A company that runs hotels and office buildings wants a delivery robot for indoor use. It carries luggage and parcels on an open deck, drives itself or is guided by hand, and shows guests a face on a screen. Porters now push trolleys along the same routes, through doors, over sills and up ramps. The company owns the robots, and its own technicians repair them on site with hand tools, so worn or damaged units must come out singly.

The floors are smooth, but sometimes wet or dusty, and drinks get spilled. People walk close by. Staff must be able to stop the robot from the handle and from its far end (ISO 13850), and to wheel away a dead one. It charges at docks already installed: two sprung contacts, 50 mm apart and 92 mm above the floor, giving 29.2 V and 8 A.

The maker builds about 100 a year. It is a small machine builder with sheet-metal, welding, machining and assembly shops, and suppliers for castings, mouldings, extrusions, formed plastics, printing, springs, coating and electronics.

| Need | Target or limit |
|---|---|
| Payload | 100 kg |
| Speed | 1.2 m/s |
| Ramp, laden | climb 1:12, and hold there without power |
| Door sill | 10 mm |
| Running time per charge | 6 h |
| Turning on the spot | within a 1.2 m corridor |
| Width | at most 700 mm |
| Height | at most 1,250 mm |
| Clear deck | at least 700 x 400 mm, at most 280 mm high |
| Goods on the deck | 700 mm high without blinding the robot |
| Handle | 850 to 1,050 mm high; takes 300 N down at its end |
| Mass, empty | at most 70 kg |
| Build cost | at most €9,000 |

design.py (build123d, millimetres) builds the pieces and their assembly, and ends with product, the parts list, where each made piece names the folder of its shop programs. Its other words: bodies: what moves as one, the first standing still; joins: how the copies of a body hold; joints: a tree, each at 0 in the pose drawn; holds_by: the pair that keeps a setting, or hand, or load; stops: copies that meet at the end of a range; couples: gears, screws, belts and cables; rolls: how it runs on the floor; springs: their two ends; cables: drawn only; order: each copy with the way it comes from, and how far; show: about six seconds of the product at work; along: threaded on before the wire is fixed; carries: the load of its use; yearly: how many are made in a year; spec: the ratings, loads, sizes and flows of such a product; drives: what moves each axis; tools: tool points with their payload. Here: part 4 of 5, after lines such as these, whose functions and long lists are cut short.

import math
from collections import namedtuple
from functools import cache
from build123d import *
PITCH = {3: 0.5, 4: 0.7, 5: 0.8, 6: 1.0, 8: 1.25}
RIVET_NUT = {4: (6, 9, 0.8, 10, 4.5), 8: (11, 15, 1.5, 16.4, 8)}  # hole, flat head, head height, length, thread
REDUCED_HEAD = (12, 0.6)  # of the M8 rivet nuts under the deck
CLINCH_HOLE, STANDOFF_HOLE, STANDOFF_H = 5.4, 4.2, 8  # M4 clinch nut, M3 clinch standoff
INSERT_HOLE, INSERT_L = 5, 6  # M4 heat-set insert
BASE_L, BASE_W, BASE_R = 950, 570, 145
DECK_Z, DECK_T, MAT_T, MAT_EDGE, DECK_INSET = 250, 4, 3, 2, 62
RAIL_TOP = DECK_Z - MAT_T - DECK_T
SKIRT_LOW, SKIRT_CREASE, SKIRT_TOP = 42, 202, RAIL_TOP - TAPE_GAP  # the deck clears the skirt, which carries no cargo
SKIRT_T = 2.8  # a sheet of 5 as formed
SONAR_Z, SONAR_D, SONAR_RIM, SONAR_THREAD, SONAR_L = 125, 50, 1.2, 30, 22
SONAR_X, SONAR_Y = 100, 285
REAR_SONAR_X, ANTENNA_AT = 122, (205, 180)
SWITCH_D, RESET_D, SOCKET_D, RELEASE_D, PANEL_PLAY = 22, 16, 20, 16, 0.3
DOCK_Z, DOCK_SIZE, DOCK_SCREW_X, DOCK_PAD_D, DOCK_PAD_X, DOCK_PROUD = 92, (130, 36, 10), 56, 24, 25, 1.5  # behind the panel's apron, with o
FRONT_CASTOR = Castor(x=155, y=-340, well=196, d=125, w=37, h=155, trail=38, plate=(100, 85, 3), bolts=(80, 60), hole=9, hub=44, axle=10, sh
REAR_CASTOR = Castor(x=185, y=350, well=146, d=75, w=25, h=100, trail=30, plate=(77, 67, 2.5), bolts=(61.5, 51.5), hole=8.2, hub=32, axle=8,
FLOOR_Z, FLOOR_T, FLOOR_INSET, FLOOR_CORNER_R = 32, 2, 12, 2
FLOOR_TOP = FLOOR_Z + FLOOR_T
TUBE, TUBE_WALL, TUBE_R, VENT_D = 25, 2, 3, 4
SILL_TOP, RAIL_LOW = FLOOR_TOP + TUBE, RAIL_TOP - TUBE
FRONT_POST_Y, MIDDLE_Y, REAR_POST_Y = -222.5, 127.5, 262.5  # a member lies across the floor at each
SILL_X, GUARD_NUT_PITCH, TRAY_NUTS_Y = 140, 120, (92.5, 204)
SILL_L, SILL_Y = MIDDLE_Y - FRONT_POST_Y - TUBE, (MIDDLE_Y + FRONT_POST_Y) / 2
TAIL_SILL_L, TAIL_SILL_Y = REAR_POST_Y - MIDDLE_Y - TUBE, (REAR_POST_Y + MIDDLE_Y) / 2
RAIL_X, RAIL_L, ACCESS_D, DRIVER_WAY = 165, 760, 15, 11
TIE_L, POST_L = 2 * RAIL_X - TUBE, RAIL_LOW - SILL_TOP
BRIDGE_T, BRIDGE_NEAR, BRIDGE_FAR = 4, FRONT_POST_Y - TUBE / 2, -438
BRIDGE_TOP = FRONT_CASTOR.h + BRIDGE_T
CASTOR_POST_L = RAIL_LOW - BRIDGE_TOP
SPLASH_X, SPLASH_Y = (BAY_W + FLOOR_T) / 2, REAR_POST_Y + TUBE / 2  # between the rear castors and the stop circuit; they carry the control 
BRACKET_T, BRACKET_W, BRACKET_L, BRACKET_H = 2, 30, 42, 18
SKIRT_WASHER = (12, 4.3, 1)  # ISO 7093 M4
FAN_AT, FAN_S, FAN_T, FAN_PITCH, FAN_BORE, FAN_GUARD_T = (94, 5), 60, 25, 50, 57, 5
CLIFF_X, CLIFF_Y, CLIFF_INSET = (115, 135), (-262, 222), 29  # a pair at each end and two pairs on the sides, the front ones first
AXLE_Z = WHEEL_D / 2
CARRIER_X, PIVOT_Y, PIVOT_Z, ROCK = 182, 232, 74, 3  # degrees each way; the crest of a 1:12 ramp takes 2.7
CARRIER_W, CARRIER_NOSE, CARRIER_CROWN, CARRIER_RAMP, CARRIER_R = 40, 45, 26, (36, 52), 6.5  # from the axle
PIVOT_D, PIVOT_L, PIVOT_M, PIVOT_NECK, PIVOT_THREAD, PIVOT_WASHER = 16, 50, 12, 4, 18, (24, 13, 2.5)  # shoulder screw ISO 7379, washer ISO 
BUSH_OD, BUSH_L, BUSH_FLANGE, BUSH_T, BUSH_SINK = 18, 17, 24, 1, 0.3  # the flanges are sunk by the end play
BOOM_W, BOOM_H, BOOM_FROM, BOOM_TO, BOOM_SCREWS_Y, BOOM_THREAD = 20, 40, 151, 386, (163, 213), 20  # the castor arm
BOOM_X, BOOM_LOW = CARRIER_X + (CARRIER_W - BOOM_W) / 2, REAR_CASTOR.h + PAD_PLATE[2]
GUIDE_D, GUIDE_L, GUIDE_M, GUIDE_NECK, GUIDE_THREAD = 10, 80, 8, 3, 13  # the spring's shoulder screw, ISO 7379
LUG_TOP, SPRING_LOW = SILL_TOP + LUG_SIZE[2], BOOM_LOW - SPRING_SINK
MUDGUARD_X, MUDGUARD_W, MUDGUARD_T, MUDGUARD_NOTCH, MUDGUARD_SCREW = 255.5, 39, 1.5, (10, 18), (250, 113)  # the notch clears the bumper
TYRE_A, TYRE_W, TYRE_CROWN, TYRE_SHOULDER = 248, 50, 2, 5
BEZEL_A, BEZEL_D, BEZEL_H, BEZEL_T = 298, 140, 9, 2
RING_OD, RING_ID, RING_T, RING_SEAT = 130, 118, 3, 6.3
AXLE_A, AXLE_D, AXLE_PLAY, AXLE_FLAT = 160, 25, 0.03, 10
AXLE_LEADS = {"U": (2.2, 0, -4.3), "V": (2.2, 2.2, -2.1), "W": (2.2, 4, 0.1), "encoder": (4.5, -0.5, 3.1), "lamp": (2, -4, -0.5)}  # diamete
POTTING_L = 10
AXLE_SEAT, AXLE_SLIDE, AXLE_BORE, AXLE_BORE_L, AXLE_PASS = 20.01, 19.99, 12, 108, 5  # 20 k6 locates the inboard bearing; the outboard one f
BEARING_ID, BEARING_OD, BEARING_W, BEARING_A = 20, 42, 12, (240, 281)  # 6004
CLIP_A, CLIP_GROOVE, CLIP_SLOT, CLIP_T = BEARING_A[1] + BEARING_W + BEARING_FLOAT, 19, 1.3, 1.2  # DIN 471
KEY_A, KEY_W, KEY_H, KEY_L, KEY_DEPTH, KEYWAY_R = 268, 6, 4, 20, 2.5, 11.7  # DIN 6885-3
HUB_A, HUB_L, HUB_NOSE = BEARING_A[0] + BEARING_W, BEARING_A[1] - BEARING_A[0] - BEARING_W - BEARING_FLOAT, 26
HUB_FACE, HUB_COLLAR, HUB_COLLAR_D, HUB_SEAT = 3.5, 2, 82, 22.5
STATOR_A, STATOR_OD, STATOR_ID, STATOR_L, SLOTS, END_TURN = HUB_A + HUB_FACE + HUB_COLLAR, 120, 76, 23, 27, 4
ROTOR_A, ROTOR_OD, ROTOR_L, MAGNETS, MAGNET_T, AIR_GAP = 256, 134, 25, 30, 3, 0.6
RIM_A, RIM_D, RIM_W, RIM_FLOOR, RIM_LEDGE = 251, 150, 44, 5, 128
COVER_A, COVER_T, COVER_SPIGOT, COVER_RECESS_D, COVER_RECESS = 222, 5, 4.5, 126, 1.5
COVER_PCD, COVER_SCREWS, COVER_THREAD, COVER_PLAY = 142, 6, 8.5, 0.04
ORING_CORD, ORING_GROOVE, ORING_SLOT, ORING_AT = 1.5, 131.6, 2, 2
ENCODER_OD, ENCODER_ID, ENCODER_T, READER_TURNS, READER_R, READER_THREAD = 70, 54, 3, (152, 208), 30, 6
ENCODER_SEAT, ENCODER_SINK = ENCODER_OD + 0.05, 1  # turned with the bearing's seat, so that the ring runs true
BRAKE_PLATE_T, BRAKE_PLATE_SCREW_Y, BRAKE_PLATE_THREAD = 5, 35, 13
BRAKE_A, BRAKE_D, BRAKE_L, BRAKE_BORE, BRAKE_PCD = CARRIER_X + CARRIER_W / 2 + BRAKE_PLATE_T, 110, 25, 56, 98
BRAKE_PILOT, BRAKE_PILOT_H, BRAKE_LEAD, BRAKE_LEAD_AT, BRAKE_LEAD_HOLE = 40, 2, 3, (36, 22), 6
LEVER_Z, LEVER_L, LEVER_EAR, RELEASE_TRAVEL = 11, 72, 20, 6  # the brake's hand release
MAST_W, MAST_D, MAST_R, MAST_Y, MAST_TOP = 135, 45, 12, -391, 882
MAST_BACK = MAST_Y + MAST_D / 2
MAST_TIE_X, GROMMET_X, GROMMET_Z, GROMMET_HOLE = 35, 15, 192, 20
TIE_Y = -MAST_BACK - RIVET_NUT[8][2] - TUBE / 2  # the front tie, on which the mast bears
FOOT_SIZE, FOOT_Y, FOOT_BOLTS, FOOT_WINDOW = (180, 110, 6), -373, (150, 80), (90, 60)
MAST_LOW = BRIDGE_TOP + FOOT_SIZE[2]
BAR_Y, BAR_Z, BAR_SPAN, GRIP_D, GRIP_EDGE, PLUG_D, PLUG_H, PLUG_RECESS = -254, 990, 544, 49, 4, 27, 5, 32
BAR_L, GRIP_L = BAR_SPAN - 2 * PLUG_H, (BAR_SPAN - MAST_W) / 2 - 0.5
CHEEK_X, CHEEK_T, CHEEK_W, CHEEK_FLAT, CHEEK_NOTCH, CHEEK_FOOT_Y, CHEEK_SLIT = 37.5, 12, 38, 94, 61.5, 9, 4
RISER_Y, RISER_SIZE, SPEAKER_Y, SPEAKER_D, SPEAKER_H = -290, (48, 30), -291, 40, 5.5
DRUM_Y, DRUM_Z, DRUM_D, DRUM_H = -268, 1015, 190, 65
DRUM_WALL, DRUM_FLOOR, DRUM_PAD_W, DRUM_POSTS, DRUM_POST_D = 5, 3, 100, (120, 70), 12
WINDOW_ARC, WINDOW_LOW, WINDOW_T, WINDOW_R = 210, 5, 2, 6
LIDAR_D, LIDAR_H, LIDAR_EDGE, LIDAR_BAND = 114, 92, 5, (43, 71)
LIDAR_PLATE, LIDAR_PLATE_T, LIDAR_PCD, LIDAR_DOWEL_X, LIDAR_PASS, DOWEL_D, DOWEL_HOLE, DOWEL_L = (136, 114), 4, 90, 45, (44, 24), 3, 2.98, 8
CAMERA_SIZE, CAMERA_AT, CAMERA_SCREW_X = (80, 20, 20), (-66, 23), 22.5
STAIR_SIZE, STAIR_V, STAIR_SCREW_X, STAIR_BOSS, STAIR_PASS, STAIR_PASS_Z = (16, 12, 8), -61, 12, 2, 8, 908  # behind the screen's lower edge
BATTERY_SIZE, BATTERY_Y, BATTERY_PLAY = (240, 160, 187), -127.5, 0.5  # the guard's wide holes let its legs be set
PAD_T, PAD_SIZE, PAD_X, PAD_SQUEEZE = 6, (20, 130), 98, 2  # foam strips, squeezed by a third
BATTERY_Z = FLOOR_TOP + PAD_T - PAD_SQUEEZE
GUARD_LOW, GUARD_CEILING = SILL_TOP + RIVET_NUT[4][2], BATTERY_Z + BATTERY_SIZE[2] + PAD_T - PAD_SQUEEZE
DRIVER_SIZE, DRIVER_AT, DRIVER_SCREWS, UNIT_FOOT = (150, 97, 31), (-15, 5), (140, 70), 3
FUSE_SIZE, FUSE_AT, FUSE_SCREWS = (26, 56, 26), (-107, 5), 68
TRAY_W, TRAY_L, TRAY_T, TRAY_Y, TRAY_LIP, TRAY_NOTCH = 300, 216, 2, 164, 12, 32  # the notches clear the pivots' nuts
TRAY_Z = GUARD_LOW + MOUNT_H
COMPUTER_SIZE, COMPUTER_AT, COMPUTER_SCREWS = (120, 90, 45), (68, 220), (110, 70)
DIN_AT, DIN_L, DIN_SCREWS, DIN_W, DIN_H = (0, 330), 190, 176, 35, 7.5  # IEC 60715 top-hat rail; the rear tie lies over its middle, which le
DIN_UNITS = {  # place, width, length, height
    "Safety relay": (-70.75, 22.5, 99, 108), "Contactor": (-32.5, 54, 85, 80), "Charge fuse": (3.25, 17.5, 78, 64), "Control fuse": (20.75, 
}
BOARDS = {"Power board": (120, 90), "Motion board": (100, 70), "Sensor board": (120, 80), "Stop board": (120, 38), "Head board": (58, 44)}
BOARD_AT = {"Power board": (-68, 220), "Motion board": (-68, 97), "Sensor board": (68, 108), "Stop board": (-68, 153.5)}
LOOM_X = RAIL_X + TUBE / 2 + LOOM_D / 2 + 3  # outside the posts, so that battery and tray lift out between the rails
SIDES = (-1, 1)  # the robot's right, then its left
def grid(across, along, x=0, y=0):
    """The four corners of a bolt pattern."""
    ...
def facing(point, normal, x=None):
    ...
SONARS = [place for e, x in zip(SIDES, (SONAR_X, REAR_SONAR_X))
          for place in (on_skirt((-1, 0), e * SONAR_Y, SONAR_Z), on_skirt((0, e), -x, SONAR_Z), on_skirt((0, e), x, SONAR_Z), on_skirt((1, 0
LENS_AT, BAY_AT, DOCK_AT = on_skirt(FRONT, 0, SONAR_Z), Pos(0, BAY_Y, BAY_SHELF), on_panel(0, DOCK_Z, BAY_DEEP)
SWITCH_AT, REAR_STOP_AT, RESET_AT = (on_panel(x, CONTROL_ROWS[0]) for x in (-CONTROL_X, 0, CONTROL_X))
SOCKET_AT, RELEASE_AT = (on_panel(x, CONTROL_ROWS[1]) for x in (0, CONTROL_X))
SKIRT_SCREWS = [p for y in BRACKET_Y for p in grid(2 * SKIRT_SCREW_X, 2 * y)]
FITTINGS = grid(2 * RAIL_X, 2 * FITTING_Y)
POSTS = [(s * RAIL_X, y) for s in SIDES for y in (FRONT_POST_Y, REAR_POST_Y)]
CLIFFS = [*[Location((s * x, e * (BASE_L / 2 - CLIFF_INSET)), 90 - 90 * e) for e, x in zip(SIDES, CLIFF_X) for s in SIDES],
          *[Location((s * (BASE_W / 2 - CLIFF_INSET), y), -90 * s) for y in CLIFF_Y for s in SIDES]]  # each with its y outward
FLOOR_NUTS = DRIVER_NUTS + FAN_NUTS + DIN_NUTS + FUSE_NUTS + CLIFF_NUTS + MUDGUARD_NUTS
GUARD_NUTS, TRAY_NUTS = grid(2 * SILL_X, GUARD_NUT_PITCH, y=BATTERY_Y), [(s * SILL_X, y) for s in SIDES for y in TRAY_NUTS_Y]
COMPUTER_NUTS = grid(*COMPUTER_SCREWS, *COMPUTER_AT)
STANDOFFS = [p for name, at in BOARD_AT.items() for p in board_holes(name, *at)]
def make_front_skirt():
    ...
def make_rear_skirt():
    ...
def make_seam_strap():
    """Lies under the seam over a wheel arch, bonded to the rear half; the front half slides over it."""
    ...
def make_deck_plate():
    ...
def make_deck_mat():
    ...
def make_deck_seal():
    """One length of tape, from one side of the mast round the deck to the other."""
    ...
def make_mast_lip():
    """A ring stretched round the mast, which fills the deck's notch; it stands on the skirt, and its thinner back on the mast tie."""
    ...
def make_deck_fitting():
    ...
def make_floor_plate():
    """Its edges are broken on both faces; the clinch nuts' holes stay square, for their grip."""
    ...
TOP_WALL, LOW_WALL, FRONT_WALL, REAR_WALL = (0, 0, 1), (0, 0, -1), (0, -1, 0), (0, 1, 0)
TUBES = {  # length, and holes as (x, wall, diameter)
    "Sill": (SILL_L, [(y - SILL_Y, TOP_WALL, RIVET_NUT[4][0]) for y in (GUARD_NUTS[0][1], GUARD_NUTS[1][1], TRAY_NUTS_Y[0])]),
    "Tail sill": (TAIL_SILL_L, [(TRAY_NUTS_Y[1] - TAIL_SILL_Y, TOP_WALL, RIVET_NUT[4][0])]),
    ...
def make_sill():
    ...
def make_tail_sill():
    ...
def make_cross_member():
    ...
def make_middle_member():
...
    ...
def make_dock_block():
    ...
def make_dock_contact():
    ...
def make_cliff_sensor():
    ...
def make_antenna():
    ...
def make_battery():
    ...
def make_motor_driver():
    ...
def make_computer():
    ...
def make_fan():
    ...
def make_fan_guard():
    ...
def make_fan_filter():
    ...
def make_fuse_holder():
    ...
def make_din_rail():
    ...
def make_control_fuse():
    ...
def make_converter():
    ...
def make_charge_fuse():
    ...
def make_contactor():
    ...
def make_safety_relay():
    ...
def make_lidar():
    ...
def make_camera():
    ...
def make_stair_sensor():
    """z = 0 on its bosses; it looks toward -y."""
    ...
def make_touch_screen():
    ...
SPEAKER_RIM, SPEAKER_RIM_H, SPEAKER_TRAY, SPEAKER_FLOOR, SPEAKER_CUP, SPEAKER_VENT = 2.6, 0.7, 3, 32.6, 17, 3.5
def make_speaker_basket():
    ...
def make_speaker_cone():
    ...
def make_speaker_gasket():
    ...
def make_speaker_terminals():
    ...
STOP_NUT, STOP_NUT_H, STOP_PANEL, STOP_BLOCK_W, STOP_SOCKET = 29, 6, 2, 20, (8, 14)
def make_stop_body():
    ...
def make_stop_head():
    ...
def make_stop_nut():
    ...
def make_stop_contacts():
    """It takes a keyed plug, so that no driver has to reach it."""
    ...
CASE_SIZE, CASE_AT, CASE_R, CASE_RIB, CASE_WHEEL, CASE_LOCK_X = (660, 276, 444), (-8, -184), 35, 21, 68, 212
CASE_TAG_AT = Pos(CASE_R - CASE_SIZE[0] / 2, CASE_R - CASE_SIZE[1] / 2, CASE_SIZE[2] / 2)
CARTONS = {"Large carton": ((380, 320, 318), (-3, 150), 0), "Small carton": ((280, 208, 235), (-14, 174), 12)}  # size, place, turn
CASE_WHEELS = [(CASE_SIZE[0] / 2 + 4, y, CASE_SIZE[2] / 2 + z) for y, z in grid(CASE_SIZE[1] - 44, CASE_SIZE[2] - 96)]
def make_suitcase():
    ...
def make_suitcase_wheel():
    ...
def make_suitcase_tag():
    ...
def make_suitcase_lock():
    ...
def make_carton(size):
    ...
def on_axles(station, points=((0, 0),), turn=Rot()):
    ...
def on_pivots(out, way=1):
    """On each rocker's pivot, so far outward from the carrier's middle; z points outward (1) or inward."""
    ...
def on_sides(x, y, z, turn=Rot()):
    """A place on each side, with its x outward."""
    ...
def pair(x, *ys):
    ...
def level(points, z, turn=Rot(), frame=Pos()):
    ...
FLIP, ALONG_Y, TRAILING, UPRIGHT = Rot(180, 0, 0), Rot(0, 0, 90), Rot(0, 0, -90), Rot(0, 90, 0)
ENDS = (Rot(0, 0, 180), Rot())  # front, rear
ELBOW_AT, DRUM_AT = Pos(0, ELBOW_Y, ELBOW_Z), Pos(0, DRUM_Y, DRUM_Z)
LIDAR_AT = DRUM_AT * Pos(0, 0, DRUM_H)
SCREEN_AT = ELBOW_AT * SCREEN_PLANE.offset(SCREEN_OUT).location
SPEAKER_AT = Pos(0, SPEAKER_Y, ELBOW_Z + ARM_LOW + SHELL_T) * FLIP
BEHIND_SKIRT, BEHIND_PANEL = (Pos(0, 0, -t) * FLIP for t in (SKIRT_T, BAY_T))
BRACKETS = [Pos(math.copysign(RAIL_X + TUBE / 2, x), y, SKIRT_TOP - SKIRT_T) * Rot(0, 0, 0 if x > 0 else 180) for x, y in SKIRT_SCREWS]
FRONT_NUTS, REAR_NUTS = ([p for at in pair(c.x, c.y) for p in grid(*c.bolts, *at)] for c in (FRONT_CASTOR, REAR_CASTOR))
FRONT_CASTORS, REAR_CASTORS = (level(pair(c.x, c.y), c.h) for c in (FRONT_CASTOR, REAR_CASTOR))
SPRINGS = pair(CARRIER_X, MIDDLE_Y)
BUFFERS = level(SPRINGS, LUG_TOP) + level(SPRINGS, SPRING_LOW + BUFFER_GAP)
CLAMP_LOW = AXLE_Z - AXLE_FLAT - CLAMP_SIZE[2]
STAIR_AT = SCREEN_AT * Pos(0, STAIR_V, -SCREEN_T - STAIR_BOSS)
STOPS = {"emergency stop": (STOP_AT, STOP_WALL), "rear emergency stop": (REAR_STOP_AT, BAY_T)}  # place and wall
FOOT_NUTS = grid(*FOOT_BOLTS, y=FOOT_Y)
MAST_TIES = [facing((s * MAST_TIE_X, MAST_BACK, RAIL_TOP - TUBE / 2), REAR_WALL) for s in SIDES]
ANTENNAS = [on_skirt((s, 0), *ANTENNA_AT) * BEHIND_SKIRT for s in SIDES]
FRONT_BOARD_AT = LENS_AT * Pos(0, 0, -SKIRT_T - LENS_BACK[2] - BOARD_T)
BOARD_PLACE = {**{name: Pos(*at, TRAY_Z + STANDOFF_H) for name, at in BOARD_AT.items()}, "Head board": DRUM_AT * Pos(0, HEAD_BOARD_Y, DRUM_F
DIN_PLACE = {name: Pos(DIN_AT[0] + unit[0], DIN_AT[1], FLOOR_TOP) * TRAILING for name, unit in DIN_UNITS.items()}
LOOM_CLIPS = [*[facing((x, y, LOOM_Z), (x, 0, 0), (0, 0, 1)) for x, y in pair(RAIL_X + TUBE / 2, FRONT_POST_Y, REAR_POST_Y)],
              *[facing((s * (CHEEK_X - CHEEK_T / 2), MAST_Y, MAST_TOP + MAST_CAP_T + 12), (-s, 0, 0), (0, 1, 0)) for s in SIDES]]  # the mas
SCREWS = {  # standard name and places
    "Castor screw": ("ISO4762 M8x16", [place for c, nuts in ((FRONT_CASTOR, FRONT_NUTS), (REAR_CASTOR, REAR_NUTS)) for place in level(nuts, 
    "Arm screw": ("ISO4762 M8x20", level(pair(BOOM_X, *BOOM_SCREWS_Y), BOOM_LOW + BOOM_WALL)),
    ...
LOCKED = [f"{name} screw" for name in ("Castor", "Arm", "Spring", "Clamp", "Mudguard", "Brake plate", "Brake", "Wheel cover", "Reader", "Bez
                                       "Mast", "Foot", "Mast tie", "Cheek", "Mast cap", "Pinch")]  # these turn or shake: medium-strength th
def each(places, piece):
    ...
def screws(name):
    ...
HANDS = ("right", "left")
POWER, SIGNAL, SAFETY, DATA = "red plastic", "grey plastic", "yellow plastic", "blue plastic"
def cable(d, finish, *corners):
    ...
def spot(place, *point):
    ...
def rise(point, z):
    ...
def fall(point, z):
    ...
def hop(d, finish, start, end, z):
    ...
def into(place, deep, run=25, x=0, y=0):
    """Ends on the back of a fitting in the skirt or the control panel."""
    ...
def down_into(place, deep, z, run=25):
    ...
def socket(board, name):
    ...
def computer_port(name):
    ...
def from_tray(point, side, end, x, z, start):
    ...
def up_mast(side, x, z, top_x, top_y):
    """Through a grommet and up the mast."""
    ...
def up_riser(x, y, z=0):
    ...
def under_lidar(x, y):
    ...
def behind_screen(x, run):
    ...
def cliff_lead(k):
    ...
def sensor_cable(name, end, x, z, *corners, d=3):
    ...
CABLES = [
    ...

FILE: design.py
    sensor_cable("sonar 3", -1, 3, -8, (SONAR_X, -310, 176), *down_into(SONARS[2], SONAR_L, 176, 14)),
    sensor_cable("sonar 4", -1, 7, -5, *down_into(SONARS[3], SONAR_L, 180)),
    sensor_cable("sonar 5", 1, -8, -1, (0, SONAR_Y - 5, 212), *down_into(SONARS[4], SONAR_L, 212)),
    sensor_cable("sonar 6", 1, -3, -8, (0, 325, 213), (-REAR_SONAR_X, 335, 213), *down_into(SONARS[5], SONAR_L, 200, 14)),
    sensor_cable("sonar 7", 1, 3, -8, (160, 420, 180), *down_into(SONARS[6], SONAR_L, 170, 14)),
    sensor_cable("sonar 8", 1, 8, -1, *down_into(SONARS[7], SONAR_L, 190)),
    sensor_cable("cliff 1", -1, -3, -3, (120, -272, 182), (-110, -280, 182), *fall(cliff_lead(1), 182), d=2.5),
    sensor_cable("cliff 2", -1, 8, -1, (LOOM_X, -400, 182), *fall(cliff_lead(2), 182), d=2.5),
    sensor_cable("cliff 3", 1, -4, -4, (0, 315, 184), (-90, 325, 184), (-CLIFF_X[1], 370, 150), *fall(cliff_lead(3), 150), d=2.5),
    sensor_cable("cliff 4", 1, 4, -2, (170, 420, 150), *fall(cliff_lead(4), 150), d=2.5),
    sensor_cable("cliff 5", -1, -9, -1, (120, -250, 185), *fall(cliff_lead(5), 185), d=2.5),
    sensor_cable("cliff 6", -1, 9, 4, *fall(cliff_lead(6), 185), d=2.5),
    *[hop(2.5, SIGNAL, socket("Sensor", f"cliff {k}"), cliff_lead(k), z) for k, z in ((7, 181), (8, 168))],
    sensor_cable("front light", -1, 2, -3, (90, -300, 182), (90, BRIDGE_FAR - 6, 182), (60, BRIDGE_FAR - 8, 135), *into(FRONT_BOARD_AT, 0, 16), d=3.5),
    cable(5, DATA, *from_tray(computer_port("lidar"), 1, -1, -5, 3, 120), *up_mast(1, 0, -3.5, 13, -6), *up_riser(13, -2), under_lidar(13, -2)),
    cable(4, DATA, *from_tray(computer_port("camera"), 1, -1, 0, 7, 130), *up_mast(1, 3.2, 1.5, 19, -2), *up_riser(19, -7), (19, RISER_Y - 7, DRUM_Z + CAMERA_AT[1] + 10),
          spot(DRUM_AT, 19, CAMERA_AT[0] + CAMERA_SIZE[1] / 2, CAMERA_AT[1] + 10)),
    cable(4.5, DATA, *from_tray(computer_port("screen"), 1, -1, 4.5, 3, 140), *up_mast(1, -3.2, 1.5, 9, 0)[:2], *behind_screen(9, 26)),
    cable(2.5, DATA, *from_tray(computer_port("stair"), 1, -1, 0, 1, 110), *up_mast(1, 0, 5.5, 0, 0)[:2], (0, MAST_Y + 8, STAIR_PASS_Z),
          *[spot(STAIR_AT, 0, STAIR_SIZE[1] / 2 + run, -STAIR_SIZE[2] / 2) for run in (6, 0)]),
    cable(3, POWER, *rise(socket("Head", "lidar"), DRUM_Z + 32), *fall(under_lidar(-4, 0), DRUM_Z + 48)),
    cable(3, POWER, *rise(socket("Head", "screen"), DRUM_Z + 34), (3, RISER_Y + 8, DRUM_Z + 34), *up_riser(3, 8, -6)[::-1], *behind_screen(-4, 34)),
    hop(2, SIGNAL, socket("Head", "speaker"), spot(SPEAKER_AT, -1.7, -(SPEAKER_FLOOR + SPEAKER_CUP) / 4, -SPEAKER_TRAY - 1.3), DRUM_Z + 40),
    *[cable(1.5, "black plastic", *rise(computer_port(f"antenna {k}"), 212), (s * 230, ANTENNA_AT[0], 212), spot(place, 0, 0, 20), spot(place, 0, 0, 3)) for k, (s, place) in enumerate(zip(SIDES, ANTENNAS), 1)],
]


# ---- Names of copies
def listed(name):
    return f"{name}, thread lock" if name in LOCKED else name


def every(name, count=None):
    return [f"{listed(name)}-{k + 1}" for k in range(count or len(SCREWS[name][1]))]


def of(k, name, count=1, rows=(0,)):
    """The copies on side k (0 right, 1 left); a second row is the upper or outer set."""
    return [f"{listed(name)}-{(2 * row + k) * count + i + 1}" for row in rows for i in range(count)]


def joined(copies, others, how):
    """Each copy to its own counterpart, or all of them to one."""
    return [[copy, others[k % len(others)], how] for k, copy in enumerate(copies)]


def put(copies, way=None, travel=40):
    return {"put": [copies] if isinstance(copies, str) else copies, **({"from": list(way), "travel": travel} if way else {})}


def aside(name, steps):
    return {"group": name, "steps": steps}


def normal(place, sign=1):
    return [round(sign * v, 5) for v in place.z_axis.direction]


ABOVE, BELOW, AHEAD, ASTERN, BOTH = (0, 0, 1), (0, 0, -1), (0, -1, 0), (0, 1, 0), (0, 1)
CORNERS = ("front right", "rear right", "front left", "rear left")
CASTOR_NAMES = [f"{name} {{}}-{k + 1}" for k in BOTH for name in ("Front castor", "Castor")]


def drive_bodies(k, hand):
    one = lambda *names: [f"{name}-{k + 1}" for name in names]
    return {
        f"{hand} carrier": [*one("Wheel carrier", "Castor arm", "Castor pad", "Castor plate", "Axle clamp", "Brake plate", "Brake body", "Brake lead bush", "Cable adjuster", "Axle", "Key", "Stator hub", "Motor stator", "Motor winding", "Hall board", "Encoder reader",
                                 "Lead potting", "Lamp lead potting", "Circlip", "Wheel bezel", "Ring light board", "Light ring", "Wheel cap"),
                            *of(k, "Pivot bush", 1, BOTH), *of(k, "Bearing inner ring", 1, BOTH), *of(k, "Clamp screw", 4), *of(k, "Brake plate screw", 2), *of(k, "Brake screw", 3),
                            *of(k, "Reader screw", 2), *of(k, "Bezel screw", 3), *of(k, "Arm screw", 2), *of(k, "Weld nut", 4, [1]), *of(k, "Castor screw", 4, [1])],
        f"{hand} brake lever": one("Brake lever"),
        f"{hand} wheel": [*one("Wheel rim", "Wheel cover", "Motor rotor", "Encoder ring", "Shaft seal", "O-ring", "Tyre", "Brake disc"),  # the disc also floats along the cover's flats
                          *of(k, "Bearing outer ring", 1, BOTH), *of(k, "Wheel cover screw", COVER_SCREWS)],
    }


def drive_joins(k):
    pairs = [("Stator hub", "Axle", "glue"), ("Motor stator", "Stator hub", "glue"), ("Motor rotor", "Wheel rim", "glue"), ("Tyre", "Wheel rim", "glue"), ("Encoder ring", "Wheel cover", "glue"),
             ("Lead potting", "Axle", "glue"), ("Lamp lead potting", "Axle", "glue"), ("Shaft seal", "Wheel cover", "press"), ("Light ring", "Wheel bezel", "glue"), ("Wheel cap", "Wheel bezel", "snap")]
    return [*[[f"{a}-{k + 1}", f"{b}-{k + 1}", how] for a, b, how in pairs],
            *joined(of(k, "Pivot bush", 1, BOTH), of(k, "Wheel carrier"), "press"),  # bushes and seal are sold oversize and drawn as fitted
            *joined(of(k, "Weld nut", 4, [1]) + of(k, "Castor arm"), of(k, "Castor pad"), "weld"),
            *joined(of(k, "Bearing inner ring"), of(k, "Axle"), "press"), *joined(of(k, "Bearing outer ring", 1, BOTH), of(k, "Wheel cover") + of(k, "Wheel rim"), "press")]


def suspension_steps(k, hand):
    out, inward = (SIDES[k], 0, 0), (-SIDES[k], 0, 0)
    return [
        put(of(k, "Rubber buffer"), ABOVE),
        aside(f"{hand} rocker", [put(of(k, "Wheel carrier")), put(of(k, "Pivot bush"), inward), put(of(k, "Pivot bush", 1, [1]), out), put(of(k, "Brake plate"), out), put(of(k, "Brake plate screw", 2), out),
                                 put(of(k, "Brake body") + of(k, "Brake disc") + of(k, "Brake lever") + of(k, "Brake lead bush"), out), put(of(k, "Brake screw", 3), out), put(of(k, "Cable adjuster"), inward)]),
        {"put": [f"@{hand} rocker"], "path": [[0, 0, 36], [150 * SIDES[k], 0, 0]]}, put(of(k, "Pivot screw"), out, 80), put(of(k, "Pivot washer"), inward), put(of(k, "Pivot nut"), inward),
        aside(f"{hand} spring", [put(of(k, "Spring cap")), put(of(k, "Rubber buffer", 1, [1]), BELOW), put(of(k, "Spring screw"), ABOVE, 100), put(of(k, "Suspension spring"), BELOW, 100)]),
        {"put": [f"@{hand} spring"], "path": [[0, 0, 52], [150 * SIDES[k], 0, 0]]},  # the thread bites before the spring bears, and draws it down
        aside(f"{hand} arm", [put(of(k, "Castor pad")), put(of(k, "Weld nut", 4, [1]), ABOVE), put(of(k, "Castor arm"), ABOVE)]),
        put(f"@{hand} arm", ASTERN, BOOM_TO), put(of(k, "Arm screw", 2), ABOVE, 60),
    ]


def wheel_steps(k, hand):
    """The rim rides in on a guide mandrel screwed to the axle's end, which keeps the magnets off the stator; the hub motor goes into its brake with the lever pulled."""
    out, inward = (SIDES[k], 0, 0), (-SIDES[k], 0, 0)
    bearing = lambda row: of(k, "Bearing outer ring", 1, [row]) + of(k, "Bearing inner ring", 1, [row])
    return [
        aside(f"{hand} cover", [put(of(k, "Wheel cover")), put(bearing(0), out), put(of(k, "Shaft seal"), inward), put(of(k, "Encoder ring"), out), put(of(k, "O-ring"), out)]),
        aside(f"{hand} stator", [put(of(k, "Stator hub")), put(of(k, "Motor stator") + of(k, "Motor winding") + of(k, "Hall board"), out),
                                 put(of(k, "Encoder reader"), inward), put(of(k, "Reader screw", 2), inward)]),
        aside(f"{hand} rim", [put(of(k, "Wheel rim")), put(of(k, "Tyre"), out, 60), put(bearing(1), inward, 50), put(of(k, "Motor rotor"), inward)]),
        aside(f"{hand} hub motor", [put(of(k, "Axle")), put(f"@{hand} cover", out, 80), put(of(k, "Key"), BELOW, 20), put(f"@{hand} stator", out, 60), put(f"@{hand} rim", out, 60),
                                    put(of(k, "Wheel cover screw", COVER_SCREWS), inward), put(of(k, "Circlip"), out), *[{"put": of(k, name), "in_place": "poured"} for name in ("Lead potting", "Lamp lead potting")],
                                    put(of(k, "Wheel bezel"), out), put(of(k, "Ring light board"), out), put(of(k, "Bezel screw", 3), out), put(of(k, "Light ring"), out), put(of(k, "Wheel cap"), out)]),
        put(f"@{hand} hub motor", out, 140), put(of(k, "Axle clamp"), BELOW, 70), put(of(k, "Clamp screw", 4), BELOW, 70),
        put(of(k, "Mudguard"), out, 80), put(of(k, "Mudguard screw", 2), ABOVE),
    ]


def sonar_steps(first):
    """The four ultrasonic sensors of one half of the skirt."""
    return [step for k, place in enumerate(SONARS[first - 1:first + 3], first) for step in (put(f"Ultrasonic sensor-{k}", normal(place)), put(f"Sensor nut-{k}", normal(place, -1)))]


MEMBERS = ["Cross member-1", "Middle member-1", "Cross member-2"]

FRAME_WELDS = [  # MAG fillets; the floor is stitched; the pivot brackets are welded on one jig bar; the nuts are projection-welded
    *joined(every("Sill", 2) + every("Tail sill", 2) + MEMBERS + every("Rim rail", 2) + every("Splash wall", 2) + every("Pivot bracket", 2) + ["Castor bridge-1"], ["Floor plate-1"], "weld"),
    *[[sill, MEMBERS[first + k], "weld"] for first, name in enumerate(("Sill", "Tail sill")) for sill in every(name, 2) for k in BOTH],
    *[[a, b, "weld"] for a in every("Top tie", 2) + ["Mast tie-1"] for b in every("Top rail", 2)],
    *joined(every("Post", 4) + every("Rim rail", 2), every("Cross member", 2), "weld"), *joined(every("Stop lug", 2), ["Middle member-1"], "weld"),
    *joined(every("Pivot bracket", 2), ["Cross member-2"], "weld"), *joined(every("Pivot bracket", 2), every("Post", 4)[1::2], "weld"),
    *[[wall, other, "weld"] for wall in every("Splash wall", 2) for other in ("Cross member-2", "Rim rail-2", "Control panel-1")],
    *joined(every("Post", 4)[::2] + every("Castor post", 2) + every("Weld nut", 8) + of(0, "Weld nut", 4, [2]), ["Castor bridge-1"], "weld"),
    *joined(every("Post", 4) + every("Skirt bracket", 8), sorted(2 * every("Top rail", 2)), "weld"), *joined(every("Castor post", 2), every("Top rail", 2), "weld"),
]

ORDER = [
    put("Floor plate-1"), put(every("Floor nut", len(FLOOR_NUTS)), BELOW, 20), put(MEMBERS, ABOVE), put(every("Sill", 2) + every("Tail sill", 2) + every("Rim rail", 2), ABOVE),
    put(every("Post", 4) + every("Splash wall", 2) + every("Stop lug", 2), ABOVE), put(every("Pivot bracket", 2), AHEAD), put("Control panel-1", ASTERN, 70),
    aside("bridge", [put("Castor bridge-1"), put(every("Weld nut", 8), ABOVE), put(of(0, "Weld nut", 4, [2]), BELOW, 130)]),
    put("@bridge", ABOVE, 200), put(every("Castor post", 2), ABOVE, 130),
    put(every("Top rail", 2), ABOVE), put(every("Top tie", 2) + ["Mast tie-1"], ABOVE),
    *[step for k in range(1, 9) for step in (aside(f"bracket {k}", [put(f"Skirt bracket-{k}"), put(f"Bracket nut-{k}", BELOW, 20)]), put(f"@bracket {k}", ABOVE))],
    put(every("Sill rivet nut", 8), ABOVE), put(every("Deck rivet nut", 4), ABOVE),
    *[step for k, hand in enumerate(HANDS) for step in suspension_steps(k, hand) + wheel_steps(k, hand)],
    *[{"put": [name.format(part) for part in ("plate", "fork", "wheel")], "path": [[0, -8, -4], [0, 0, -130]]} for name in CASTOR_NAMES],
    *[{"put": of(k, "Castor screw", 2, range(4)), "path": [[0, 0, -20], [4 * side, 0, -10], [0, 0, -110]]} for k, side in enumerate(SIDES)],
    put("Motor driver-1", AHEAD, 100), put(every("Driver screw"), ABOVE), put("Fuse holder-1", AHEAD, 100), put(every("Fuse holder screw"), ABOVE),
    put("Fan-1", AHEAD, 100), put("Fan guard-1", AHEAD, 100), put(every("Fan screw"), ABOVE), put("Fan filter-1", ABOVE),
    put(every("Cliff sensor", len(CLIFFS)), ABOVE), put(every("Cliff sensor screw"), ABOVE),
    put(["Dock block-1", "Dock plus contact-1", "Dock minus contact-1"], AHEAD, 80), put(every("Dock screw"), ASTERN), {"put": every("Dock nut", 2), "path": [[0, -60, 0], [0, 0, 200]]},
    put(["Reset button-1", "Charge socket-1"], ASTERN), put(["Brake release body-1", "Brake release handle-1"], ASTERN, 60), put(["Emergency stop body-2", "Emergency stop button-2"], ASTERN),
    put(["Reset nut-1", "Socket nut-1", "Brake release nut-1", "Emergency stop nut-2"], AHEAD, 50), put("Emergency stop contacts-2", AHEAD),
    put(["Main switch-1", "Main switch spindle-1"], AHEAD, 36), put("Main switch nut-1", ASTERN), put("Main switch knob-1", ASTERN),
    aside("stop circuit", [put("DIN rail-1"), *[put(f"{name}-1", ABOVE) for name in DIN_UNITS]]),
    {"put": ["@stop circuit"], "path": [[0, 0, 30], [0, -150, 0], [0, 0, 200]]}, put(every("DIN rail screw"), ABOVE),
    put(of(0, "Battery pad", 2), ABOVE, 220), put("Battery-1", ABOVE, 220),
    aside("guard", [put("Battery guard-1"), put(of(1, "Battery pad", 2), BELOW, 130)]), put("@guard", ABOVE, 200), put(every("Guard screw"), ABOVE),
    aside("electronics", [put("Electronics tray-1"), put(every("Standoff", len(STANDOFFS)), BELOW), put(every("Tray nut", 4), BELOW), put([f"{name}-1" for name in BOARD_AT], ABOVE),
                          put(every("Board screw"), ABOVE), put("Computer-1", ABOVE), put(every("Computer screw"), ABOVE)]),
    put(every("Tray mount", 4), ABOVE), put("@electronics", ABOVE, 200), put(every("Tray screw"), ABOVE),
    *[put(of(k, "Loom clip", 2), (side, 0, 0)) for k, side in enumerate(SIDES)],
    aside("mast", [put("Mast-1"), put(every("Mast rivet nut", 2), ASTERN), put(every("Grommet", 2), ASTERN), put("Mast foot-1", BELOW), put(every("Mast screw"), BELOW)]),
    {"put": ["@mast"], "path": [[0, 0, 8], [0, -130, 0]]}, put(every("Foot screw"), ABOVE), put(every("Mast tie screw"), ASTERN, 50),
    put("Bumper-1", AHEAD, 400), put("Bumper-2", ASTERN, 400),
    aside("rear skirt", [put("Rear skirt-1"), put(every("Seam strap", 2), BELOW), *sonar_steps(5), *[put(f"Antenna-{k}", normal(place)) for k, place in enumerate(ANTENNAS, 1)]]),
    aside("front skirt", [put("Front skirt-1"), *sonar_steps(1), *[put(copies, normal(LENS_AT, -1)) for copies in ("Front lens-1", "Front light board-1", every("Lens screw"))]]),
    put("@rear skirt", ASTERN, 600), put("@front skirt", AHEAD, 600), put(every("Skirt washer", 8), ABOVE), put(every("Skirt screw"), ABOVE),
    put("Mast lip-1", ABOVE, MAST_TOP),
    aside("head bracket", [put("Mast cap-1"), put(every("Head cheek", 2), ABOVE), put(every("Cheek screw"), BELOW), put(of(2, "Loom clip", 2), ABOVE)]),
    put("@head bracket", ABOVE), put(every("Mast cap screw"), ABOVE),
    aside("head shell", [put("Head shell-1"), put(["Emergency stop body-1", "Emergency stop button-1"], ASTERN), put("Emergency stop nut-1", AHEAD, 20), put("Emergency stop contacts-1", AHEAD, 20)]),
    put("@head shell", ABOVE, 130), put("Handlebar-1", (1, 0, 0), 350), put(every("Pinch screw"), BELOW),
    *[put(of(k, name), (side, 0, 0), GRIP_L) for name in ("Grip", "Bar end plug") for k, side in enumerate(SIDES)],
    aside("drum", [put("Sensor drum-1"), put(every("Drum insert", 4), ABOVE), put("Depth camera-1", ABOVE, DRUM_H), put(every("Camera screw"), BELOW),
                   put("Head board-1", ABOVE, DRUM_H), put(every("Head board screw"), ABOVE, DRUM_H), put("Drum window-1", ABOVE, DRUM_H)]),
    put("@drum", ABOVE), put(every("Drum screw"), ABOVE, 90),
    aside("lidar", [put("Lidar plate-1"), put(every("Dowel", 2), ABOVE), put(["Lidar-1", "Lidar window-1"], ABOVE), put(every("Lidar screw"), BELOW)]),
    put("@lidar", ABOVE), put(every("Lidar plate screw"), ABOVE), put("Drum lid-1", ABOVE, 110), *[put(f"Lid screw-{k}", normal(place)) for k, place in enumerate(LID_SCREWS, 1)],
    aside("screen", [put("Screen housing-1"), put(every("Screen insert", 4), normal(SCREEN_AT, -1)), put("Touch screen-1", normal(SCREEN_AT)),
                     put("Stair sensor-1", normal(SCREEN_AT, -1)), put(every("Stair sensor screw"), normal(SCREEN_AT, -1))]),
    put("@screen", normal(SCREEN_AT)), put(every("Screen screw"), normal(SCREEN_AT, -1), 50),
    aside("head cover", [put("Head cover-1"), put([f"Speaker {part}-1" for part in ("basket", "cone", "gasket", "terminals")], ABOVE)]), {"put": ["@head cover"], "path": [[0, 3, -0.2], [0, 40, -40]]}, put(every("Head cover screw"), BELOW),
    aside("deck", [put("Deck plate-1"), put("Deck mat-1", ABOVE), put("Deck seal-1", BELOW)]),  # last on, first off: four screws open the battery, fuses and boards
    {"put": ["@deck"], "path": [[0, 0, 40], [0, BASE_L, 0]]}, put(every("Deck fitting", 4), ABOVE), put(every("Deck screw"), ABOVE),
    put(["Suitcase-1", "Suitcase tag-1", *every("Suitcase roller", 4), *every("Suitcase lock", 2)], ABOVE, 100), *[put(f"{name}-1", ABOVE, 100) for name in CARTONS],
]


def made(name, material, finish):
    return {name: {"folder": name.lower().replace(" ", "_"), "material": material, "finish": finish}}


def thread(d, low, high, at=(0, 0), male=False, pitch=None):
    return {"male": male, "d": d, "pitch": pitch or PITCH[d], "from": [*at, high], "to": [*at, low]}


def bought(what, material, finish, grams, *threads, **more):
    return {"bought": what, "material": material, "finish": finish, "grams": grams, **({"threads": list(threads)} if threads else {}), **more}


def rivet_nut(d, head, grams):
    return bought(f"steel rivet nut M{d} with {head} head, grip 1 to 3", "zinc steel", "zinc steel", grams, thread(d, -RIVET_NUT[d][3], RIVET_NUT[d][4] - RIVET_NUT[d][3]))


STEEL, FRAME_STEEL, ALUMINIUM, SHEET_ALUMINIUM = "mild steel S235", "structural steel S355", "aluminium 6061-T6", "aluminium 5052-H32"
WHITE, FRAME_PAINT = "#eeeeee paint", "#26272a paint"
CASTOR = "swivel castor, top plate 77 x 67, 75 x 25 polyurethane, 75 kg"
LARGE_CASTOR = "swivel castor, top plate 100 x 85, 125 x 37 polyurethane, 200 kg"
MOTOR = "frameless outer-rotor brushless motor 134 x 23, 24 V 250 W, 10 N m, Hall sensors"
ENCODER = "magnetic encoder ring and reader 70, 4096 steps, 5 V"
BRAKE = "spring-applied brake 12 N m, 24 V 18 W, hollow, 110 x 25, with hand release lever"
RELEASE = "turn-to-lock T-handle pull M16 for two Bowden cables, with switch 2 NC"
FILTER = "finger guard with snap-on open-cell foam filter for a 60 mm fan"
LIDAR = "3D lidar, 16 beams, 360 degrees, 12 V 9 W, Ethernet"
STOP = "emergency stop button 22 mm, 40 mm head, twist release, 2 NC with plug"
SPEAKER = "small loudspeaker 40 x 5.5, 8 ohm, 1 W"
SWITCH = "rotary battery isolator switch, 2 poles, 48 V 50 A, 22 mm"
RESET = "momentary push button 16 mm, 24 V 2 A"
CHARGE = "circular panel socket GX20, reverse type with 3 sunk female contacts, 10 A"
DOCK = "docking contact block, 2 poles, 30 V 10 A, with blocking diode"
SONAR = "ultrasonic range sensor M30, face 50, 5 V, RS-485"
CASE = "hard suitcase 660 x 444 x 276"

if __name__ == "__main__":
    assembly = Compound(children=[
        Pos(0, 0, FLOOR_Z) * make_floor_plate(),  # Floor plate-1
        *each(level(pair(SILL_X, SILL_Y), FLOOR_TOP + TUBE / 2, ALONG_Y), make_sill()),  # Sill
        *each(level(pair(SILL_X, TAIL_SILL_Y), FLOOR_TOP + TUBE / 2, ALONG_Y), make_tail_sill()),  # Tail sill
        *each(level([(0, FRONT_POST_Y), (0, REAR_POST_Y)], FLOOR_TOP + TUBE / 2), make_cross_member()),  # Cross member
        Pos(0, MIDDLE_Y, FLOOR_TOP + TUBE / 2) * make_middle_member(),  # Middle member-1
        *each([Pos(0, 0, FLOOR_TOP) * end for end in ENDS], make_rim_rail()),  # Rim rail
        *each(level(POSTS, SILL_TOP + POST_L / 2, UPRIGHT), make_post()),  # Post
        *each(level(pair(RAIL_X, FRONT_CASTOR.y), BRIDGE_TOP + CASTOR_POST_L / 2, UPRIGHT), make_castor_post()),  # Castor post
        *each(level([(s * RAIL_X, 0) for s in SIDES], RAIL_TOP - TUBE / 2, ALONG_Y), make_top_rail()),  # Top rail
        *each(level([(0, 0), DIN_AT], RAIL_TOP - TUBE / 2), make_top_tie()),  # Top tie
        Pos(0, -TIE_Y, RAIL_TOP - TUBE / 2) * make_mast_tie(),  # Mast tie-1
        Pos(0, FRONT_CASTOR.y, FRONT_CASTOR.h) * make_castor_bridge(),  # Castor bridge-1
        *each([facing((x - FLOOR_T / 2, y, FLOOR_TOP), (1, 0, 0), (0, 1, 0)) for x, y in pair(SPLASH_X, SPLASH_Y)], make_splash_wall()),  # Splash wall
        BAY_AT * make_control_panel(),  # Control panel-1
        *each(level(pair(CARRIER_X, PIVOT_Y), PIVOT_Z), make_pivot_bracket()),  # Pivot bracket
        *each(level(SPRINGS, LUG_TOP), make_stop_lug()),  # Stop lug
        *each(BRACKETS, make_skirt_bracket()),  # Skirt bracket
        *each(level(FRONT_NUTS, BRIDGE_TOP) + level(REAR_NUTS, BOOM_LOW) + level(FOOT_NUTS, FRONT_CASTOR.h, FLIP), make_weld_nut()),  # Weld nut
        *each(level(FLOOR_NUTS, FLOOR_Z, FLIP), make_clinch_nut()),  # Floor nut
        *each(level(SKIRT_SCREWS, SKIRT_TOP - SKIRT_T - BRACKET_T, FLIP), make_clinch_nut()),  # Bracket nut
        *each(level(GUARD_NUTS + TRAY_NUTS, SILL_TOP), make_rivet_nut(4)),  # Sill rivet nut
        *each(level(FITTINGS, RAIL_TOP), make_rivet_nut(8, REDUCED_HEAD)),  # Deck rivet nut
        *each(FRONT_CASTORS, make_castor_plate(FRONT_CASTOR)),  # Front castor plate
        *each([place * TRAILING for place in FRONT_CASTORS], make_castor_fork(FRONT_CASTOR)),  # Front castor fork
        *each([place * TRAILING for place in FRONT_CASTORS], make_castor_wheel(FRONT_CASTOR)),  # Front castor wheel
        *each(REAR_CASTORS, make_castor_plate(REAR_CASTOR)),  # Castor plate
        *each([place * TRAILING for place in REAR_CASTORS], make_castor_fork(REAR_CASTOR)),  # Castor fork
        *each([place * TRAILING for place in REAR_CASTORS], make_castor_wheel(REAR_CASTOR)),  # Castor wheel
        *each(BUFFERS, make_rubber_buffer()),  # Rubber buffer
        *each(level(SPRINGS, LUG_TOP), make_spring_screw()),  # Spring screw, thread lock
        *each(level(SPRINGS, LUG_TOP + GUIDE_L, FLIP), make_spring_cap()),  # Spring cap
        *each(level(SPRINGS, SPRING_LOW), make_suspension_spring()),  # Suspension spring
        *each(level(pair(CARRIER_X, 0), AXLE_Z), make_wheel_carrier()),  # Wheel carrier
        *each([place for way in SIDES for place in on_pivots(way * (CARRIER_W / 2 - BUSH_SINK), way)], make_pivot_bush()),  # Pivot bush
        *each(on_pivots(-PIVOT_L / 2), make_pivot_screw()),  # Pivot screw
        *each(on_pivots(-PIVOT_L / 2, -1), make_sleeve(*PIVOT_WASHER[:2], 0, PIVOT_WASHER[2])),  # Pivot washer
        *each(on_pivots(-PIVOT_L / 2 - PIVOT_WASHER[2], -1), make_lock_nut(PIVOT_M, 18, 10.8, 14.4)),  # Pivot nut
        *each(level(pair(BOOM_X, 0), BOOM_LOW + BOOM_H / 2), make_castor_arm()),  # Castor arm
        *each(REAR_CASTORS, make_castor_pad()),  # Castor pad
        *each(level(pair(CARRIER_X, 0), CLAMP_LOW), make_axle_clamp()),  # Axle clamp
        *each(on_sides(MUDGUARD_X, 0, FLOOR_TOP), make_mudguard()),  # Mudguard
        *each(on_axles(BRAKE_A - BRAKE_PLATE_T), make_brake_plate()),  # Brake plate
        *each(on_axles(BRAKE_A), make_brake_body()),  # Brake body
        *each(on_axles(BRAKE_A), make_brake_disc()),  # Brake disc
        *each(on_axles(BRAKE_A), make_brake_lever()),  # Brake lever
        *each(on_axles(BRAKE_A, [BRAKE_LEAD_AT]), make_sleeve(BRAKE_LEAD_HOLE - PANEL_PLAY, BRAKE_LEAD, -2 * BRAKE_PLATE_T, 0)),  # Brake lead bush
        *each(on_axles(BRAKE_A - BRAKE_PLATE_T, [(LEVER_L, 0)], FLIP), make_cable_adjuster()),  # Cable adjuster
        *each(on_axles(AXLE_A), make_axle()),  # Axle
        *each(on_axles(AXLE_A), make_lead_potting()),  # Lead potting
        *each(on_axles(BEZEL_A), make_sleeve(AXLE_PASS, AXLE_LEADS["lamp"][0], -2 * POTTING_L, -POTTING_L)),  # Lamp lead potting
        *each(on_axles(KEY_A), make_key()),  # Key
        *each(on_axles(HUB_A), make_stator_hub()),  # Stator hub
        *each(on_axles(STATOR_A), make_stator()),  # Motor stator
        *each(on_axles(STATOR_A), make_stator_winding()),  # Motor winding
        *each(on_axles(STATOR_A), make_hall_board()),  # Hall board
        *each(on_axles(ROTOR_A), make_rotor()),  # Motor rotor
        *each(on_axles(HUB_A + HUB_FACE), make_encoder_reader()),  # Encoder reader
        *each(on_axles(RIM_A - COVER_RECESS - ENCODER_SINK), make_sleeve(ENCODER_OD, ENCODER_ID, 0, ENCODER_T)),  # Encoder ring
        *each(on_axles(BEARING_A[0]) + on_axles(BEARING_A[1]), make_sleeve(27, BEARING_ID, 0, BEARING_W)),  # Bearing inner ring
        *each(on_axles(BEARING_A[0]) + on_axles(BEARING_A[1]), make_sleeve(BEARING_OD, 27.5, 0, BEARING_W)),  # Bearing outer ring
        *each(on_axles(CLIP_A), make_circlip()),  # Circlip
        *each(on_axles(RIM_A), make_wheel_rim()),  # Wheel rim
        *each(on_axles(COVER_A), make_wheel_cover()),  # Wheel cover
        *each(on_axles(COVER_A), make_shaft_seal()),  # Shaft seal
        *each(on_axles(RIM_A + ORING_AT), make_o_ring()),  # O-ring
        *each(on_axles(TYRE_A + TYRE_W / 2), make_tyre()),  # Tyre
        *each(on_axles(BEZEL_A), make_wheel_bezel()),  # Wheel bezel
        *each(on_axles(BEZEL_A + BEZEL_T), make_ring_light_board()),  # Ring light board
        *each(on_axles(BEZEL_A + RING_SEAT), make_light_ring()),  # Light ring
        *each(on_axles(BEZEL_A), make_wheel_cap()),  # Wheel cap
        *each([Pos(s * PAD_X, BATTERY_Y, z) for z in (FLOOR_TOP, GUARD_CEILING - PAD_T) for s in SIDES], make_battery_pad()),  # Battery pad
        Pos(0, BATTERY_Y, BATTERY_Z) * make_battery(),  # Battery-1
        Pos(0, BATTERY_Y, GUARD_LOW) * make_battery_guard(),  # Battery guard-1
        Pos(*DRIVER_AT, FLOOR_TOP) * make_motor_driver(),  # Motor driver-1
        Pos(*FAN_AT, FLOOR_TOP) * make_fan(),  # Fan-1
        Pos(*FAN_AT, FLOOR_TOP + FAN_T) * make_fan_guard(),  # Fan guard-1
        Pos(*FAN_AT, FLOOR_TOP + FAN_T + FAN_GUARD_T) * make_fan_filter(),  # Fan filter-1
        Pos(*DIN_AT, FLOOR_TOP) * TRAILING * make_din_rail(),  # DIN rail-1
        Pos(*FUSE_AT, FLOOR_TOP) * make_fuse_holder(),  # Fuse holder-1
        DIN_PLACE["Control fuse"] * make_control_fuse(),  # Control fuse-1
        DIN_PLACE["Converter"] * make_converter(),  # Converter-1
        DIN_PLACE["Charge fuse"] * make_charge_fuse(),  # Charge fuse-1
        DIN_PLACE["Contactor"] * make_contactor(),  # Contactor-1
        DIN_PLACE["Safety relay"] * make_safety_relay(),  # Safety relay-1
        *each([place * Pos(0, 0, FLOOR_TOP) for place in CLIFFS], make_cliff_sensor()),  # Cliff sensor
        *each(level(TRAY_NUTS, GUARD_LOW), make_rubber_mount()),  # Tray mount
        Pos(0, TRAY_Y, TRAY_Z) * make_electronics_tray(),  # Electronics tray-1
        *each(level(STANDOFFS, TRAY_Z), make_sleeve(STANDOFF_HOLE, 3, 0, STANDOFF_H)),  # Standoff
        *each(level(COMPUTER_NUTS, TRAY_Z, FLIP), make_clinch_nut()),  # Tray nut
        Pos(*COMPUTER_AT, TRAY_Z + TRAY_T) * make_computer(),  # Computer-1
        BOARD_PLACE["Power board"] * make_power_board(),  # Power board-1
        BOARD_PLACE["Motion board"] * make_motion_board(),  # Motion board-1
        BOARD_PLACE["Sensor board"] * make_sensor_board(),  # Sensor board-1
        BOARD_PLACE["Stop board"] * make_stop_board(),  # Stop board-1
        *each(LOOM_CLIPS, make_loom_clip()),  # Loom clip
        *each(ENDS, make_bumper()),  # Bumper
        Pos() * make_front_skirt(),  # Front skirt-1
        Pos() * make_rear_skirt(),  # Rear skirt-1
        *each(ENDS, make_seam_strap()),  # Seam strap
        *each(level(SKIRT_SCREWS, SKIRT_TOP), make_sleeve(*SKIRT_WASHER[:2], 0, SKIRT_WASHER[2])),  # Skirt washer
        *each(SONARS, make_sonar()),  # Ultrasonic sensor
        *each([place * BEHIND_SKIRT for place in SONARS], make_nut(SONAR_THREAD, 36, 5)),  # Sensor nut
        LENS_AT * Pos(0, 0, -SKIRT_T) * make_front_lens(),  # Front lens-1
        FRONT_BOARD_AT * make_front_light_board(),  # Front light board-1
        SWITCH_AT * make_main_switch(),  # Main switch-1
        SWITCH_AT * make_switch_spindle(),  # Main switch spindle-1
        SWITCH_AT * make_switch_knob(),  # Main switch knob-1
        SWITCH_AT * make_nut(SWITCH_D, 27, 5),  # Main switch nut-1
        RESET_AT * make_reset_button(),  # Reset button-1
        RESET_AT * BEHIND_PANEL * make_nut(RESET_D, 19, 3),  # Reset nut-1
        SOCKET_AT * make_charge_socket(),  # Charge socket-1
        SOCKET_AT * BEHIND_PANEL * make_nut(SOCKET_D, 23, 3),  # Socket nut-1
        RELEASE_AT * make_release_body(),  # Brake release body-1
        RELEASE_AT * make_release_handle(),  # Brake release handle-1
        RELEASE_AT * BEHIND_PANEL * make_nut(RELEASE_D, 20, 4),  # Brake release nut-1
        DOCK_AT * make_dock_block(),  # Dock block-1
        DOCK_AT * Pos(DOCK_PAD_X, 0) * make_dock_contact(),  # Dock plus contact-1
        DOCK_AT * Pos(-DOCK_PAD_X, 0) * make_dock_contact(),  # Dock minus contact-1
        *each([DOCK_AT * Pos(s * DOCK_SCREW_X, 0, -DOCK_DEEP) * FLIP for s in SIDES], make_lock_nut(4, 7, 3.2, 5)),  # Dock nut
        *each(ANTENNAS, make_antenna()),  # Antenna
        Pos(0, 0, RAIL_TOP) * make_deck_plate(),  # Deck plate-1

        Pos(0, 0, RAIL_TOP) * make_deck_seal(),  # Deck seal-1
        Pos(0, MAST_Y, SKIRT_TOP) * make_mast_lip(),  # Mast lip-1
        Pos(0, 0, DECK_Z - MAT_T) * make_deck_mat(),  # Deck mat-1
        *each(level(FITTINGS, DECK_Z), make_deck_fitting()),  # Deck fitting
        Pos(0, FOOT_Y, BRIDGE_TOP) * make_mast_foot(),  # Mast foot-1
        Pos(0, MAST_Y, MAST_LOW) * make_mast(),  # Mast-1
        *each(MAST_TIES, make_rivet_nut(8)),  # Mast rivet nut
        *each([facing((s * GROMMET_X, MAST_BACK, GROMMET_Z), REAR_WALL) for s in SIDES], make_grommet()),  # Grommet
        Pos(0, MAST_Y, MAST_TOP) * make_mast_cap(),  # Mast cap-1
        *each([ELBOW_AT * Pos(s * CHEEK_X, 0) for s in SIDES], make_head_cheek()),  # Head cheek
        ELBOW_AT * make_head_shell(),  # Head shell-1
        ELBOW_AT * make_head_cover(),  # Head cover-1
        SPEAKER_AT * make_speaker_basket(),  # Speaker basket-1
        SPEAKER_AT * make_speaker_cone(),  # Speaker cone-1
        SPEAKER_AT * make_speaker_gasket(),  # Speaker gasket-1
        SPEAKER_AT * make_speaker_terminals(),  # Speaker terminals-1
        *each([place for place, _ in STOPS.values()], make_stop_body()),  # Emergency stop body
        *each([place for place, _ in STOPS.values()], make_stop_head()),  # Emergency stop button
        *each([place * Pos(0, 0, STOP_PANEL - wall) for place, wall in STOPS.values()], make_stop_nut()),  # Emergency stop nut
        *each([place for place, _ in STOPS.values()], make_stop_contacts()),  # Emergency stop contacts
        Pos(0, BAR_Y, BAR_Z) * UPRIGHT * make_handlebar(),  # Handlebar-1
        *each([facing((s * (BAR_SPAN / 2 - GRIP_L), BAR_Y, BAR_Z), (s, 0, 0)) for s in SIDES], make_grip()),  # Grip
        *each([facing((s * BAR_L / 2, BAR_Y, BAR_Z), (s, 0, 0)) for s in SIDES], make_bar_plug()),  # Bar end plug
        SCREEN_AT * make_screen_housing(),  # Screen housing-1
        *each([SCREEN_AT * place for place in SCREEN_BOSSES], make_sleeve(INSERT_HOLE, 4, -INSERT_L, 0)),  # Screen insert
        SCREEN_AT * make_touch_screen(),  # Touch screen-1
        STAIR_AT * make_stair_sensor(),  # Stair sensor-1
        DRUM_AT * make_sensor_drum(),  # Sensor drum-1
        DRUM_AT * Pos(0, 0, WINDOW_LOW) * make_drum_window(),  # Drum window-1
        *each(level(grid(*DRUM_POSTS), -LIDAR_PLATE_T, frame=LIDAR_AT), make_sleeve(INSERT_HOLE, 4, -INSERT_L, 0)),  # Drum insert
        DRUM_AT * Pos(0, *CAMERA_AT) * make_camera(),  # Depth camera-1
        BOARD_PLACE["Head board"] * make_head_board(),  # Head board-1
        LIDAR_AT * make_lidar_plate(),  # Lidar plate-1
        *each(level([(s * LIDAR_DOWEL_X, 0) for s in SIDES], -LIDAR_PLATE_T, frame=LIDAR_AT), make_dowel()),  # Dowel
        LIDAR_AT * make_lidar(),  # Lidar-1
        LIDAR_AT * make_sleeve(LIDAR_D, LIDAR_D - 6, *LIDAR_BAND),  # Lidar window-1
        LIDAR_AT * make_drum_lid(),  # Drum lid-1
        *screws("Castor screw"),  # Castor screw, thread lock
        *screws("Arm screw"),  # Arm screw, thread lock
        *screws("Mudguard screw"),  # Mudguard screw, thread lock
        *screws("Clamp screw"),  # Clamp screw, thread lock
        *screws("Brake plate screw"),  # Brake plate screw, thread lock
        *screws("Brake screw"),  # Brake screw, thread lock
        *screws("Wheel cover screw"),  # Wheel cover screw, thread lock
        *screws("Reader screw"),  # Reader screw, thread lock
        *screws("Bezel screw"),  # Bezel screw, thread lock
        *screws("Guard screw"),  # Guard screw, thread lock
        *screws("Driver screw"),  # Driver screw
        *screws("Fan screw"),  # Fan screw
        *screws("DIN rail screw"),  # DIN rail screw
        *screws("Fuse holder screw"),  # Fuse holder screw
        *screws("Cliff sensor screw"),  # Cliff sensor screw
        *screws("Tray screw"),  # Tray screw, thread lock
        *screws("Computer screw"),  # Computer screw
        *screws("Board screw"),  # Board screw
        *screws("Mast screw"),  # Mast screw, thread lock
        *screws("Foot screw"),  # Foot screw, thread lock
        *screws("Mast tie screw"),  # Mast tie screw, thread lock
        *screws("Skirt screw"),  # Skirt screw
        *screws("Lens screw"),  # Lens screw
        *screws("Dock screw"),  # Dock screw
        *screws("Deck screw"),  # Deck screw
        *screws("Cheek screw"),  # Cheek screw, thread lock
        *screws("Mast cap screw"),  # Mast cap screw, thread lock
        *screws("Pinch screw"),  # Pinch screw, thread lock
        *screws("Head cover screw"),  # Head cover screw
        *screws("Drum screw"),  # Drum screw
        *screws("Screen screw"),  # Screen screw
        *screws("Stair sensor screw"),  # Stair sensor screw
        *screws("Camera screw"),  # Camera screw
        *screws("Head board screw"),  # Head board screw
        *screws("Lidar screw"),  # Lidar screw
        *screws("Lidar plate screw"),  # Lidar plate screw
        *screws("Lid screw"),  # Lid screw
        Pos(*CASE_AT, DECK_Z) * make_suitcase(),  # Suitcase-1
        *each([Pos(*CASE_AT, DECK_Z) * Pos(*at) * Rot(90, 0, 0) for at in CASE_WHEELS], make_suitcase_wheel()),  # Suitcase roller
        *each(level([(s * CASE_LOCK_X, 0) for s in SIDES], DECK_Z + CASE_SIZE[2], frame=Pos(*CASE_AT)), make_suitcase_lock()),  # Suitcase lock
        Pos(*CASE_AT, DECK_Z) * CASE_TAG_AT * make_suitcase_tag(),  # Suitcase tag-1
        Pos(*CARTONS["Large carton"][1], DECK_Z) * make_carton(CARTONS["Large carton"][0]),  # Large carton-1
        Pos(*CARTONS["Small carton"][1], DECK_Z + CARTONS["Large carton"][0][2]) * Rot(0, 0, CARTONS["Small carton"][2]) * make_carton(CARTONS["Small carton"][0]),  # Small carton-1
    ])

product = {
    "name": "Open-deck indoor delivery robot with face screen",
    "yearly": 100,
    "pieces": {
        **{k: v for name in ("Floor plate", "Rim rail", "Splash wall", "Control panel", "Pivot bracket", "Stop lug", "Skirt bracket", "Castor pad", "Mast foot") for k, v in made(name, STEEL, FRAME_PAINT).items()},
        **{k: v for name in (*TUBES, "Castor bridge", "Castor arm") for k, v in made(name, FRAME_STEEL, FRAME_PAINT).items()},
        **{k: v for name in ("Wheel carrier", "Spring cap", "Stator hub", "Mast cap", "Head cheek", "Lidar plate", "Handlebar") for k, v in made(name, ALUMINIUM, "aluminium").items()},
        **{k: v for name in ("Head shell", "Head cover", "Screen housing", "Sensor drum", "Drum lid") for k, v in made(name, "PA12", WHITE).items()},
        **{k: v for name in (*BOARDS, "Front light board", "Ring light board") for k, v in made(name, "FR4", "green").items()},
        **made("Front skirt", "ABS", WHITE),
        **made("Rear skirt", "ABS", WHITE),
        **made("Seam strap", "ABS", WHITE),
        **made("Deck plate", SHEET_ALUMINIUM, FRAME_PAINT),
        **made("Deck mat", "rubber EPDM", "#3d3836 rubber"),
        **made("Mast lip", "rubber EPDM", "#3d3836 rubber"),
        **made("Deck fitting", "stainless steel 303", "stainless steel"),
        **made("Mudguard", SHEET_ALUMINIUM, FRAME_PAINT),
        **made("Suspension spring", "spring steel", "zinc steel"),
        **made("Axle clamp", FRAME_STEEL, "zinc steel"),
        **made("Brake plate", STEEL, "zinc steel"),
        **made("Axle", "steel C45", "blackened steel"),
        **made("Wheel rim", ALUMINIUM, "black anodised aluminium"),
        **made("Wheel cover", ALUMINIUM, "black anodised aluminium"),
        **made("Tyre", "rubber NR", "black rubber"),
        **made("Wheel bezel", "PA12", "#d4d4d4 paint"),
        **made("Wheel cap", "PA12", "#d4d4d4 paint"),
        **made("Light ring", "acrylic", "#8cf59b plastic"),
        **made("Front lens", "acrylic", "#c4ffd2 plastic"),
        **made("Battery guard", SHEET_ALUMINIUM, "aluminium"),
        **made("Battery pad", "foam", "black rubber"),
        **made("Electronics tray", SHEET_ALUMINIUM, "aluminium"),
        **made("Mast", "aluminium 6063-T6", WHITE),
        **made("Grip", "foam", "#f2353f plastic"),
        **made("Drum window", "acrylic", "#1c1c1e plastic"),
        **{listed(name): {"bought": standard} for name, (standard, _) in SCREWS.items()},
        **{name: {"bought": "CLINCH M4"} for name in ("Floor nut", "Bracket nut", "Tray nut")},
        "Standoff": {"bought": "STANDOFF M3x8"},
        "Dock nut": {"bought": "ISO10511 M4"},
        "Pivot nut": {"bought": "ISO7040 M12"},
        "Pivot washer": {"bought": "ISO7089 M12"},
        **{name: {"bought": "INSERT M4x6"} for name in ("Drum insert", "Screen insert")},
        "Dowel": {"bought": "ISO2338 3x8"},
        "O-ring": {"bought": "ORING 131x1.5"},
        **{f"Bearing {name} ring": {"bought": "BEARING 6004"} for name in ("inner", "outer")},  # 6004-2RS C3, without balls and seals
        "Skirt washer": bought("large or penny washer ISO7093 M4, 12 x 1, zinc steel", "zinc steel", "zinc steel", 0.8),
